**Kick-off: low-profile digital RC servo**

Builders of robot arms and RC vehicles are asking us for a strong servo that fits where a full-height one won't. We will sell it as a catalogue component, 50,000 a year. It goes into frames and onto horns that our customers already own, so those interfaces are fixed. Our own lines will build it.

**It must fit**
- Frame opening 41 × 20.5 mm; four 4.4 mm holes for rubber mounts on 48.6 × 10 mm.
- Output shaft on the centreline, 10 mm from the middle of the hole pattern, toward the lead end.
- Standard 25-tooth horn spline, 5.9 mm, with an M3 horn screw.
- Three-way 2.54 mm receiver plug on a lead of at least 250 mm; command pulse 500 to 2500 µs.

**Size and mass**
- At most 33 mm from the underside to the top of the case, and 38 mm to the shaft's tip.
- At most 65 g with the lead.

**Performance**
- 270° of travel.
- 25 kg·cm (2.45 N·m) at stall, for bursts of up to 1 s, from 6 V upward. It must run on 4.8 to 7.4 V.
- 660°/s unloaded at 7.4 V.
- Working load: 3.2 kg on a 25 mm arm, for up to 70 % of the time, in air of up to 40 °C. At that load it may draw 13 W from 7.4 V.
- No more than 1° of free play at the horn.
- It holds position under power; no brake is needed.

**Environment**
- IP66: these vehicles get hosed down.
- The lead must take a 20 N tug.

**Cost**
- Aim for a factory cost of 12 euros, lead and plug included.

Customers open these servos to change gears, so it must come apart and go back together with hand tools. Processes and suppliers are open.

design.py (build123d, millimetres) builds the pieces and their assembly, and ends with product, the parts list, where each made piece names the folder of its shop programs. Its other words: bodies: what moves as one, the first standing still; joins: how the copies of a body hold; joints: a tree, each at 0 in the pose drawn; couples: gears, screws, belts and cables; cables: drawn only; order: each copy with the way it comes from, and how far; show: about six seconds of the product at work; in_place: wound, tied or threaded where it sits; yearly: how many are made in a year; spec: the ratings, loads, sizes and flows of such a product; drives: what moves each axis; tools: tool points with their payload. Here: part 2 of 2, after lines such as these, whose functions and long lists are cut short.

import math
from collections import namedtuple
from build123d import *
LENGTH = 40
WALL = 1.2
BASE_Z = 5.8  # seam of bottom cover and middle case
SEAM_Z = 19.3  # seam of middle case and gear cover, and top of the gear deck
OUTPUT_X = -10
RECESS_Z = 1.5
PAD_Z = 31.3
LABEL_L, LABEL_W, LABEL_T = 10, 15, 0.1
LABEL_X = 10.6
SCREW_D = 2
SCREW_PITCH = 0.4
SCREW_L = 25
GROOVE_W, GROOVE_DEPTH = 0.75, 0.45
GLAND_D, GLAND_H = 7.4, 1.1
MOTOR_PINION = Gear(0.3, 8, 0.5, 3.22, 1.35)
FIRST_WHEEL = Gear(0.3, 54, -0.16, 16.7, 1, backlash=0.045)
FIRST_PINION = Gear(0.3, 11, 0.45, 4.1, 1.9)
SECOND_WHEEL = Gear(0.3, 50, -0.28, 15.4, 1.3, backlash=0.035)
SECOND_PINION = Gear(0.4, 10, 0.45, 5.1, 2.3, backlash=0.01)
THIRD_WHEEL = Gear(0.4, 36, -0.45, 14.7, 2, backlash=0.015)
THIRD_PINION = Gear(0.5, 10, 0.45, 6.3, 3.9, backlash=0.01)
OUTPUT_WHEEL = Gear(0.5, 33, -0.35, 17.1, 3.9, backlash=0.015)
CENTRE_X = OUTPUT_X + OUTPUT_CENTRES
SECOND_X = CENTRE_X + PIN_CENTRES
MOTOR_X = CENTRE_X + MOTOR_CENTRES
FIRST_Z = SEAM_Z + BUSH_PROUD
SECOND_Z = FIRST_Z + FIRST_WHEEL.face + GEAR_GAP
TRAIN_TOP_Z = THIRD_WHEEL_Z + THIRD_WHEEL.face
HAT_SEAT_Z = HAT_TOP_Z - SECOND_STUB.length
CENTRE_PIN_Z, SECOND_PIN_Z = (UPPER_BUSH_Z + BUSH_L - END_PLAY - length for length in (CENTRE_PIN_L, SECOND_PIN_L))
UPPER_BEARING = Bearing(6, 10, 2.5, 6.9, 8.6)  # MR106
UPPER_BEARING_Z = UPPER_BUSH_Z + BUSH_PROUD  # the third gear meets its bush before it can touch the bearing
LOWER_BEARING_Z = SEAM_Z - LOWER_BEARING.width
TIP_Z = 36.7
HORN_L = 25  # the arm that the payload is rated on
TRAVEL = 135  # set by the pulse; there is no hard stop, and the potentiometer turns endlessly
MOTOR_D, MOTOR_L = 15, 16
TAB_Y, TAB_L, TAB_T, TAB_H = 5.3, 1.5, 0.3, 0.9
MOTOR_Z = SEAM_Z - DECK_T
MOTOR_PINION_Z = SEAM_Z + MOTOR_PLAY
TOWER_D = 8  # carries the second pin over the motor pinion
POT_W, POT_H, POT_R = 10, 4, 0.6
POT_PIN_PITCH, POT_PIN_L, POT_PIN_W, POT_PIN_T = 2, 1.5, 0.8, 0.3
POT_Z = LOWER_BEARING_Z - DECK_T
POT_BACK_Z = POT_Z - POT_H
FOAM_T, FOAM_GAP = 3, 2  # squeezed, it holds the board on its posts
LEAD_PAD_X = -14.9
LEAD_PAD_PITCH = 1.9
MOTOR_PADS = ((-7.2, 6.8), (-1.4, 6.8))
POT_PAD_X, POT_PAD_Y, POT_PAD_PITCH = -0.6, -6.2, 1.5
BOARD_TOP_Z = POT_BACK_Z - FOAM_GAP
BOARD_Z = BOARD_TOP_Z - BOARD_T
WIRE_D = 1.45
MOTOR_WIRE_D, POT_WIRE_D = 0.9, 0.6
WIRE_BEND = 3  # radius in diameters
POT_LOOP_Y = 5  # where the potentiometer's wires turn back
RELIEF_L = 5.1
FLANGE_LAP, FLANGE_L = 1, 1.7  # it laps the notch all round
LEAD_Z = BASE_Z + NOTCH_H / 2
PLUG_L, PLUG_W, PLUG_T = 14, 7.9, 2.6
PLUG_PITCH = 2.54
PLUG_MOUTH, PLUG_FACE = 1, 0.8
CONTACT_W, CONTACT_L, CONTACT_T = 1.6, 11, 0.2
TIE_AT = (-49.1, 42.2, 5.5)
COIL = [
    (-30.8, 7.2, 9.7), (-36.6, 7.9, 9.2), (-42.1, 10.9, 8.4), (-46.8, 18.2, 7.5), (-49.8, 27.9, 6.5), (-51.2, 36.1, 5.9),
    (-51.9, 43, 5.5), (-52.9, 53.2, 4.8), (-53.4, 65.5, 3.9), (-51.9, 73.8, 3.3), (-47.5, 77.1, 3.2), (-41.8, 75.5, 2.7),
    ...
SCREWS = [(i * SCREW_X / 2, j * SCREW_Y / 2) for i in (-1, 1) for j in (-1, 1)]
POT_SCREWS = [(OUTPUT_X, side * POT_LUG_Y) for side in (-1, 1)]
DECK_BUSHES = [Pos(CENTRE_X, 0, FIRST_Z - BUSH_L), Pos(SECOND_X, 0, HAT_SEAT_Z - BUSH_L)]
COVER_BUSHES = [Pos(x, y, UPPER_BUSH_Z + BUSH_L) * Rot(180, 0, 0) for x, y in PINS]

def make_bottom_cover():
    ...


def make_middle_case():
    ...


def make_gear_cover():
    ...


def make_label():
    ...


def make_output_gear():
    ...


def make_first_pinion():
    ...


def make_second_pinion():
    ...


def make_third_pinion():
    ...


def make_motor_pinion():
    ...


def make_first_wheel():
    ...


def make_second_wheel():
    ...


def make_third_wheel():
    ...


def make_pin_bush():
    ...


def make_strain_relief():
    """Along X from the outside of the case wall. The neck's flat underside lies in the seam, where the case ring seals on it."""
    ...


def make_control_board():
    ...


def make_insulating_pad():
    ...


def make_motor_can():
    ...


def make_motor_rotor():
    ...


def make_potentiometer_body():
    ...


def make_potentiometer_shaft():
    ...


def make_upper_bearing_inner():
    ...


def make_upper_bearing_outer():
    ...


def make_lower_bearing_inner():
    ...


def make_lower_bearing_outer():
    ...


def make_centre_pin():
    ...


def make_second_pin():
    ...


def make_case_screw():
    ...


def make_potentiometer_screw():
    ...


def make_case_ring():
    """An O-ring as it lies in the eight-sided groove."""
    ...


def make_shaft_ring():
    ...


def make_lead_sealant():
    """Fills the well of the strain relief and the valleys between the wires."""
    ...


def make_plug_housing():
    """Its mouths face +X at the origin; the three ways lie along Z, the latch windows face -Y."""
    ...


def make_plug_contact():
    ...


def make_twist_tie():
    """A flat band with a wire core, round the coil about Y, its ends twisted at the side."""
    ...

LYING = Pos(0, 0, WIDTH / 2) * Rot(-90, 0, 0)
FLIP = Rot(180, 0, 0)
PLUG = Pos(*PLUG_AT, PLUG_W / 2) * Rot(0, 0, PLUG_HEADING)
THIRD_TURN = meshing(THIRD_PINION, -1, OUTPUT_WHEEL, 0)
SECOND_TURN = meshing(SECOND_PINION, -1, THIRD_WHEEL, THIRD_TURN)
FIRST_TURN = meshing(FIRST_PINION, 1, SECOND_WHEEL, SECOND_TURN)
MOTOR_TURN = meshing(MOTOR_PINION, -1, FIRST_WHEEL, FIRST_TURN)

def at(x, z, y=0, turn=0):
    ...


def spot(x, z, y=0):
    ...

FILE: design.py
if __name__ == "__main__":
    bush, case_ring, screw = make_pin_bush(), make_case_ring(), make_case_screw()
    pot_screw, contact = make_potentiometer_screw(), make_plug_contact()
    assembly = Compound(children=[
        LYING * make_middle_case(),  # Middle case-1
        LYING * make_gear_cover(),  # Gear cover-1
        LYING * make_bottom_cover(),  # Bottom cover-1
        at(LABEL_X, PAD_Z - LABEL_T) * make_label(),  # Label-1
        *[at(x, RECESS_Z, y) * FLIP * screw for x, y in SCREWS],  # Case screw
        *[at(0, z - GROOVE_DEPTH / 2) * case_ring for z in (BASE_Z, SEAM_Z)],  # Case ring
        at(OUTPUT_X, UPPER_BEARING_Z + UPPER_BEARING.width + GLAND_H / 2) * make_shaft_ring(),  # Shaft ring-1
        at(OUTPUT_X, LOWER_BEARING_Z) * make_output_gear(),  # Output gear-1
        at(OUTPUT_X, UPPER_BEARING_Z) * make_upper_bearing_inner(),  # Upper bearing inner-1
        at(OUTPUT_X, UPPER_BEARING_Z) * make_upper_bearing_outer(),  # Upper bearing outer-1
        at(OUTPUT_X, LOWER_BEARING_Z) * make_lower_bearing_inner(),  # Lower bearing inner-1
        at(OUTPUT_X, LOWER_BEARING_Z) * make_lower_bearing_outer(),  # Lower bearing outer-1
        at(CENTRE_X, FIRST_Z, turn=FIRST_TURN) * make_first_wheel(),  # First wheel-1
        at(CENTRE_X, FIRST_Z, turn=FIRST_TURN) * make_first_pinion(),  # First pinion-1
        at(SECOND_X, SECOND_Z, turn=SECOND_TURN) * make_second_wheel(),  # Second wheel-1
        at(SECOND_X, HAT_SEAT_Z, turn=SECOND_TURN) * make_second_pinion(),  # Second pinion-1
        at(CENTRE_X, TRAIN_TOP_Z, turn=THIRD_TURN) * FLIP * make_third_wheel(),  # Third wheel-1
        at(CENTRE_X, TRAIN_TOP_Z, turn=THIRD_TURN) * FLIP * make_third_pinion(),  # Third pinion-1
        at(CENTRE_X, CENTRE_PIN_Z) * make_centre_pin(),  # Centre pin-1
        at(SECOND_X, SECOND_PIN_Z) * make_second_pin(),  # Second pin-1
        *[LYING * place * bush for place in DECK_BUSHES + COVER_BUSHES],  # Pin bush
        at(MOTOR_X, MOTOR_Z) * make_motor_can(),  # Motor can-1
        at(MOTOR_X, MOTOR_Z) * make_motor_rotor(),  # Motor rotor-1
        at(MOTOR_X, MOTOR_PINION_Z, turn=MOTOR_TURN) * make_motor_pinion(),  # Motor pinion-1
        at(OUTPUT_X, POT_Z) * make_potentiometer_body(),  # Potentiometer body-1
        at(OUTPUT_X, POT_Z) * make_potentiometer_shaft(),  # Potentiometer shaft-1
        *[at(x, POT_BACK_Z, y) * FLIP * pot_screw for x, y in POT_SCREWS],  # Potentiometer screw
        at(OUTPUT_X, BOARD_TOP_Z - (FOAM_T - FOAM_GAP) / 2) * make_insulating_pad(),  # Insulating pad-1
        at(0, BOARD_TOP_Z) * FLIP * make_control_board(),  # Control board-1
        at(-LENGTH / 2, LEAD_Z) * make_strain_relief(),  # Strain relief-1
        at(-LENGTH / 2, LEAD_Z) * make_lead_sealant(),  # Lead sealant-1
        PLUG * make_plug_housing(),  # Plug housing-1
        *[PLUG * Pos(-PLUG_FACE, 0, k * PLUG_PITCH) * contact for k in (1, 0, -1)],  # Plug contact
        Pos(*TIE_AT) * make_twist_tie(),  # Twist tie-1
    ])

SHAFT_WAY = [0, 1, 0]
FROM_ABOVE, FROM_BELOW = [0, 1, 0], [0, -1, 0]


def lead_wire(k, colour):
    """k: 1 for the top wire, 0 for the middle, -1 for the bottom one."""
    straight = [spot(LEAD_PAD_X + 1, LEAD_Z, -k * LEAD_PAD_PITCH), *(spot(x - LENGTH / 2, LEAD_Z, -k * WIRE_D) for x in (WALL + FLANGE_L, 0, -RELIEF_L))]
    coil = [(x, y, z + k * WIRE_D) for x, y, z in COIL]
    plug = [(PLUG * Pos(-x, 0, k * PLUG_PITCH)).position for x in (PLUG_L, PLUG_FACE + CONTACT_L)]
    bends = [Vector(*point) for point in (straight[-1], *coil, plug[0])]
    headings = [(here - before).normalized() + (after - here).normalized() for before, here, after in zip(bends, bends[1:], bends[2:])]
    ways = len(straight) * [Vector(-1, 0, 0)] + headings + len(plug) * [plug[1] - plug[0]]
    through = [["case", list(point), list(way.normalized())] for point, way in zip(straight + coil + plug, ways)]
    return {"d": WIRE_D, "finish": f"{colour} plastic", "through": through}


def wire(d, colour, *route):
    """route: places and headings in the case's frame."""
    through = [["case", spot(x, z, y), list(Vector(way).rotate(Axis.X, LYING.orientation.X).normalized())] for (x, y, z), way in route]
    return {"d": d, "finish": f"{colour} plastic", "through": through}


def motor_wire(side, colour):
    """It runs in a bow under the board, which can be swung out without unsoldering."""
    x, y = MOTOR_PADS[side > 0]
    bend = WIRE_BEND * MOTOR_WIRE_D
    tab_z = MOTOR_Z - MOTOR_L - TAB_H * 0.6
    low = tab_z + MOTOR_WIRE_D
    return wire(
        MOTOR_WIRE_D, colour,
        ((MOTOR_X - TAB_L / 2, side * TAB_Y, tab_z), (-2, -side, 0)), ((MOTOR_X - MOTOR_D / 2, side * TAB_Y / 3, tab_z), (-14, -4 * side, 1)),
        ((x, y - bend, low), (0, 1, 0)), ((x, y, BOARD_Z), (0, 0, 1)),
    )


def potentiometer_wire(k, colour):
    """A loop of about 25 mm between potentiometer and motor, so that the board is wired outside the case and lifts out again."""
    x, y, z = POT_PAD_X - k * POT_PAD_PITCH, k * POT_PIN_PITCH, POT_Z - POT_H / 2
    bend = WIRE_BEND * POT_WIRE_D
    low = BOARD_TOP_Z + bend
    pin = [((OUTPUT_X + POT_W / 2 + POT_PIN_L / 2, y, z), (1, 0, 0)), ((x - bend, y, z), (1, 0, 0))]
    return wire(
        POT_WIRE_D, colour, *pin,
        ((x, y + bend, z + bend / 2), (0, 2, 1)), ((x, POT_LOOP_Y, low + 2 * bend), (0, 1, 0)), ((x, POT_LOOP_Y + bend, low + bend), (0, 0, -1)),
        ((x, POT_LOOP_Y, low), (0, -1, 0)), ((x, POT_PAD_Y + bend, low), (0, -1, 0)), ((x, POT_PAD_Y, BOARD_TOP_Z), (0, 0, -1)),
    )


def hinge(name, body, x, **more):
    return {"name": name, "type": "hinge", "on": "case", "moves": body, "at": spot(x, SEAM_Z), "axis": SHAFT_WAY, **more}


def copies(piece, count):
    return [f"{piece}-{k + 1}" for k in range(count)]


MOTOR = "brushed DC servo motor 15 x 16, iron core, bonded neodymium magnet, class F winding, knurled 1 mm shaft, 7.4 V, 0.55 ohm, 1.7 mN m/A, 40500 rpm"
POTENTIOMETER = "servo potentiometer 10 mm, 5k linear, endless, 320 deg of track, 2.5 mm split D shaft of plastic"
JR_PLUG = "servo plug JR, 3 ways at 2.54 mm, with gilt crimp contacts, 3.5 A, 5 A intermittent"
MR106 = "ball bearing MR106, 6 x 10 x 2.5"
MR104 = "ball bearing MR104, 4 x 10 x 3"
CASE_PLASTIC = {"material": "PA6-GF30", "finish": "#26282a plastic"}
HARD_STEEL = {"material": "case-hardening steel 16MnCr5", "finish": "steel"}
BAR_BRASS = {"material": "brass C360", "finish": "brass"}

product = {
    "name": "Low-profile digital servo, 25 kg cm, 270 degrees",
    "yearly": 50000,
    "pieces": {
        "Gear cover": {"folder": "gear_cover", **CASE_PLASTIC},
        "Middle case": {"folder": "middle_case", **CASE_PLASTIC},
        "Bottom cover": {"folder": "bottom_cover", **CASE_PLASTIC},
        "Label": {"folder": "label", "material": "PET", "finish": "#f4561c plastic"},
        "Output gear": {"folder": "output_gear", **HARD_STEEL, "finish": "nickel"},
        "Motor pinion": {"folder": "motor_pinion", **BAR_BRASS},
        "First wheel": {"folder": "first_wheel", "material": "brass C260", "finish": "brass"},
        "First pinion": {"folder": "first_pinion", **HARD_STEEL},
        "Second wheel": {"folder": "second_wheel", **HARD_STEEL},
        "Second pinion": {"folder": "second_pinion", **HARD_STEEL},
        "Third wheel": {"folder": "third_wheel", **HARD_STEEL},
        "Third pinion": {"folder": "third_pinion", **HARD_STEEL},
        "Pin bush": {"folder": "pin_bush", **BAR_BRASS},
        "Strain relief": {"folder": "strain_relief", "material": "TPE", "finish": "black rubber"},
        "Control board": {"folder": "control_board", "material": "FR4", "finish": "green plastic"},
        "Insulating pad": {"folder": "insulating_pad", "material": "foam", "finish": "dark grey foam"},
        "Motor can": {"bought": MOTOR, "material": "steel", "finish": "zinc steel", "grams": 12.3},
        "Motor rotor": {"bought": MOTOR, "material": "steel", "finish": "steel", "grams": 4.9},
        "Potentiometer body": {"bought": POTENTIOMETER, "material": "PBT-GF30", "finish": "black plastic", "grams": 1.1},
        "Potentiometer shaft": {"bought": POTENTIOMETER, "material": "PBT-GF30", "finish": "black plastic", "grams": 0.05},
        "Potentiometer screw": {"bought": "TAPPING 1.7x5"},
        "Upper bearing inner": {"bought": MR106, "material": "bearing steel 100Cr6", "finish": "steel", "grams": 0.2},
        "Upper bearing outer": {"bought": MR106, "material": "bearing steel 100Cr6", "finish": "steel", "grams": 0.45},
        "Lower bearing inner": {"bought": MR104, "material": "bearing steel 100Cr6", "finish": "steel", "grams": 0.3},
        "Lower bearing outer": {"bought": MR104, "material": "bearing steel 100Cr6", "finish": "steel", "grams": 0.65},
        "Centre pin": {"bought": "needle roller NRB 2 x 13.8, DIN 5402-3, hardened and ground", "material": "bearing steel 100Cr6", "finish": "steel"},
        "Second pin": {"bought": "needle roller NRB 2 x 7.8, DIN 5402-3, hardened and ground", "material": "bearing steel 100Cr6", "finish": "steel"},
        "Case screw": {"bought": "thread-forming screw M2 x 25, low knurled head, hexagon socket 1.5, stainless", "material": "stainless steel 304", "finish": "stainless steel",
                       "threads": [{"male": True, "d": SCREW_D, "pitch": -SCREW_PITCH, "from": [0, 0, 0], "to": [0, 0, -SCREW_L]}]},
        "Case ring": {"bought": "O-ring 30 x 0.6, NBR", "material": "rubber NBR", "finish": "red rubber"},
        "Shaft ring": {"bought": "O-ring 5.8 x 0.9, NBR", "material": "rubber NBR", "finish": "black rubber"},
        "Lead sealant": {"bought": "polyurethane sealant", "material": "rubber", "finish": "white rubber"},
        "Plug housing": {"bought": JR_PLUG, "material": "PBT-GF30", "finish": "black plastic", "grams": 0.3},
        "Plug contact": {"bought": JR_PLUG, "material": "phosphor bronze", "finish": "gold", "grams": 0.07},
        "Twist tie": {"bought": "twist tie, plastic-coated wire, 2.2 mm wide", "material": "PVC", "finish": "white plastic", "grams": 0.1},
    },
    "bodies": {
        "case": ["Middle case-1"],
        "output": ["Output gear-1", "Upper bearing inner-1", "Lower bearing inner-1", "Potentiometer shaft-1"],
        "third gear": ["Third wheel-1", "Third pinion-1"],
        "second gear": ["Second wheel-1", "Second pinion-1"],
        "first gear": ["First wheel-1", "First pinion-1"],
        "rotor": ["Motor rotor-1", "Motor pinion-1"],
    },
    "joins": [
        ["First pinion-1", "First wheel-1", "press"],
        ["Second pinion-1", "Second wheel-1", "press"],
        ["Third pinion-1", "Third wheel-1", "press"],
        ["Motor pinion-1", "Motor rotor-1", "press"],
        # Each bearing is pressed to its shoulder by the outer ring; the journals slide in, and the collars lie between the inner rings
        ["Upper bearing outer-1", "Gear cover-1", "press"],
        ["Lower bearing outer-1", "Middle case-1", "press"],
        ["Middle case-1", "Pin bush-1", "overmould"],
        ["Middle case-1", "Pin bush-2", "overmould"],
        ["Gear cover-1", "Pin bush-3", "overmould"],
        ["Gear cover-1", "Pin bush-4", "overmould"],
        ["Motor can-1", "Middle case-1", "glue"],
        ["Insulating pad-1", "Potentiometer body-1", "glue"],
        ["Label-1", "Gear cover-1", "glue"],
        ["Lead sealant-1", "Strain relief-1", "glue"],
    ],
    "joints": [
        hinge("output", "output", OUTPUT_X, range=[-TRAVEL, TRAVEL]),
        hinge("third gear", "third gear", CENTRE_X),
        hinge("second gear", "second gear", SECOND_X),
        hinge("first gear", "first gear", CENTRE_X),
        hinge("rotor", "rotor", MOTOR_X),
    ],
    # Teeth, pins and bearings take 0.3 g of synthetic PTFE gear grease, NLGI 1, friction 0.11 at most; it isn't drawn
    "couples": [
        {"follows": "third gear", "drive": "output", "ratio": -OUTPUT_WHEEL.teeth / THIRD_PINION.teeth, "between": ["Third pinion-1", "Output gear-1"]},
        {"follows": "second gear", "drive": "third gear", "ratio": -THIRD_WHEEL.teeth / SECOND_PINION.teeth, "between": ["Second pinion-1", "Third wheel-1"]},
        {"follows": "first gear", "drive": "second gear", "ratio": -SECOND_WHEEL.teeth / FIRST_PINION.teeth, "between": ["First pinion-1", "Second wheel-1"]},
        {"follows": "rotor", "drive": "first gear", "ratio": -FIRST_WHEEL.teeth / MOTOR_PINION.teeth, "between": ["Motor pinion-1", "First wheel-1"]},
    ],
    "drives": [{"joint": "output", "by": ["Motor can-1", "Motor rotor-1"], "rated": 0.82, "peak": 2.45, "speed": 660, "brake": False}],
    "tools": [{"on": "Output gear-1", "at": spot(OUTPUT_X + HORN_L, TIP_Z), "payload_kg": 3.2}],  # at the tip of the user's horn, which isn't drawn

    # Rail VIN: 4.8 to 7.4 V from the receiver through the lead's red and brown wires, AWG 22; 5 mA idle; stalled with a hot motor, 3.4 A at 7.4 V and 4.2 A at 6 V
    # Rail +4V: 10 mA from the board's regulator, for the microcontroller, the current amplifier and the potentiometer
    # Command: a pulse of 500 to 2500 us on the lead's orange wire, to the microcontroller's timer input
    # Motor: the board's H-bridge of four 10 A MOSFETs on VIN, through the red and the black wire, AWG 26; its legs are interlocked, and its low sides brake
    # Potentiometer: +4V on red, ground on green, the wiper on yellow to the microcontroller's converter
    # A shunt and its amplifier measure the bridge's current, which is chopped at 5.35 A, rising to 5.7 A with magnets 60 K warmer; after 1 s of stall the limit falls to 2 A, which still holds the rated load
    # From that current and the bridge's duty the microcontroller reckons the supply current, and caps it at 5 A, and at 13 W outside the 1 s bursts
    # From that current and its own temperature sensor the microcontroller follows the winding's heat, and lowers the limit further to keep it under 150 C
    # The microcontroller's program is left out
    # There is no holding brake, fan or stop button; cutting the supply stops the drive
    "cables": [
        lead_wire(1, "#f7a228"), lead_wire(0, "#dc1f30"), lead_wire(-1, "#53302c"),
        motor_wire(1, "red"), motor_wire(-1, "black"),
        potentiometer_wire(-1, "red"), potentiometer_wire(0, "yellow"), potentiometer_wire(1, "green"),
    ],
    "order": [
        {"group": "motor", "steps": [{"put": ["Motor can-1", "Motor rotor-1"]}, {"put": ["Motor pinion-1"], "from": FROM_ABOVE, "travel": 5}]},
        {"group": "first gear", "steps": [{"put": ["First wheel-1"]}, {"put": ["First pinion-1"], "from": FROM_ABOVE, "travel": 5}]},
        {"group": "second gear", "steps": [{"put": ["Second wheel-1"]}, {"put": ["Second pinion-1"], "from": FROM_ABOVE, "travel": 5}]},
        {"group": "third gear", "steps": [
            {"put": ["Third wheel-1"]},
            {"put": ["Third pinion-1"], "from": FROM_BELOW, "travel": 5},
        ]},
        {"group": "cover", "steps": [
            {"put": ["Gear cover-1"]},
            {"put": ["Pin bush-3", "Pin bush-4"], "from": FROM_BELOW, "travel": 15},  # they come moulded in
            {"put": ["Shaft ring-1"], "from": FROM_BELOW, "travel": 15},
            {"put": ["Upper bearing inner-1", "Upper bearing outer-1"], "from": FROM_BELOW, "travel": 15},
        ]},
        {"put": ["Middle case-1"]},
        {"put": ["Pin bush-1", "Pin bush-2"], "from": FROM_ABOVE, "travel": 10},  # they come moulded in
        {"put": ["Lower bearing inner-1", "Lower bearing outer-1"], "from": FROM_ABOVE, "travel": 12},
        {"put": ["Case ring-2"], "from": FROM_ABOVE, "travel": 10},
        {"put": ["@motor"], "from": FROM_BELOW, "travel": 20},
        {"put": ["@first gear"], "path": [[-TOWER_D / 2, 0, 0], [0, 10, 0]]},
        {"put": ["Centre pin-1", "Second pin-1"], "from": FROM_ABOVE, "travel": 15},
        {"put": ["@second gear"], "from": FROM_ABOVE, "travel": 15},
        {"put": ["Output gear-1"], "from": FROM_ABOVE, "travel": 18},
        {"put": ["@third gear"], "from": FROM_ABOVE, "travel": 18},
        {"put": ["@cover"], "from": FROM_ABOVE, "travel": 22},  # spline and shaft ring are greased first
        # From here on the case lies on its gear cover; potentiometer, board and lead come wired together, and the motor's tabs are soldered last
        {"put": ["Potentiometer body-1", "Potentiometer shaft-1"], "from": FROM_BELOW, "travel": 18},
        {"put": copies("Potentiometer screw", 2), "from": FROM_BELOW, "travel": 15},
        {"put": ["Insulating pad-1"], "from": FROM_BELOW, "travel": 10},
        {"put": ["Control board-1"], "from": FROM_BELOW, "travel": 10},
        {"put": ["Strain relief-1"], "from": FROM_BELOW, "travel": 10},
        {"put": ["Lead sealant-1"], "in_place": "poured"},
        {"group": "bottom", "steps": [
            {"put": ["Bottom cover-1"]},
            {"put": ["Case ring-1"], "from": FROM_ABOVE, "travel": 6},
        ]},
        {"put": ["@bottom"], "from": FROM_BELOW, "travel": 10},
        {"put": copies("Case screw", 4), "from": FROM_BELOW, "travel": 30},
        {"put": ["Label-1"], "from": FROM_ABOVE, "travel": 10},
        {"put": ["Plug housing-1", *copies("Plug contact", 3)], "from": [0, 0, 1], "travel": 25},  # it comes crimped on the lead
        {"put": ["Twist tie-1"], "in_place": "tied"},
    ],
    "show": [
        {"move": {"output": TRAVEL}, "seconds": 1.3},
        {"move": {"output": -TRAVEL}, "seconds": 2.2},
        {"move": {"output": 45}, "seconds": 1.3},
        {"move": {"output": 0}, "seconds": 1},
    ],
    # Watts are those of the working load; holding it for 70 % of the time leaves 1.5 W in the case, 23 K on its skin; a hot stall takes 25 for its 1 s
    "spec": {"grams": 60, "volts": 7.4, "watts": 13, "ip": 66, "mates": [["Output gear-1", "M3"]],
             "loads": [{"joint": "output", "newton_metres": 2.45}]},
}
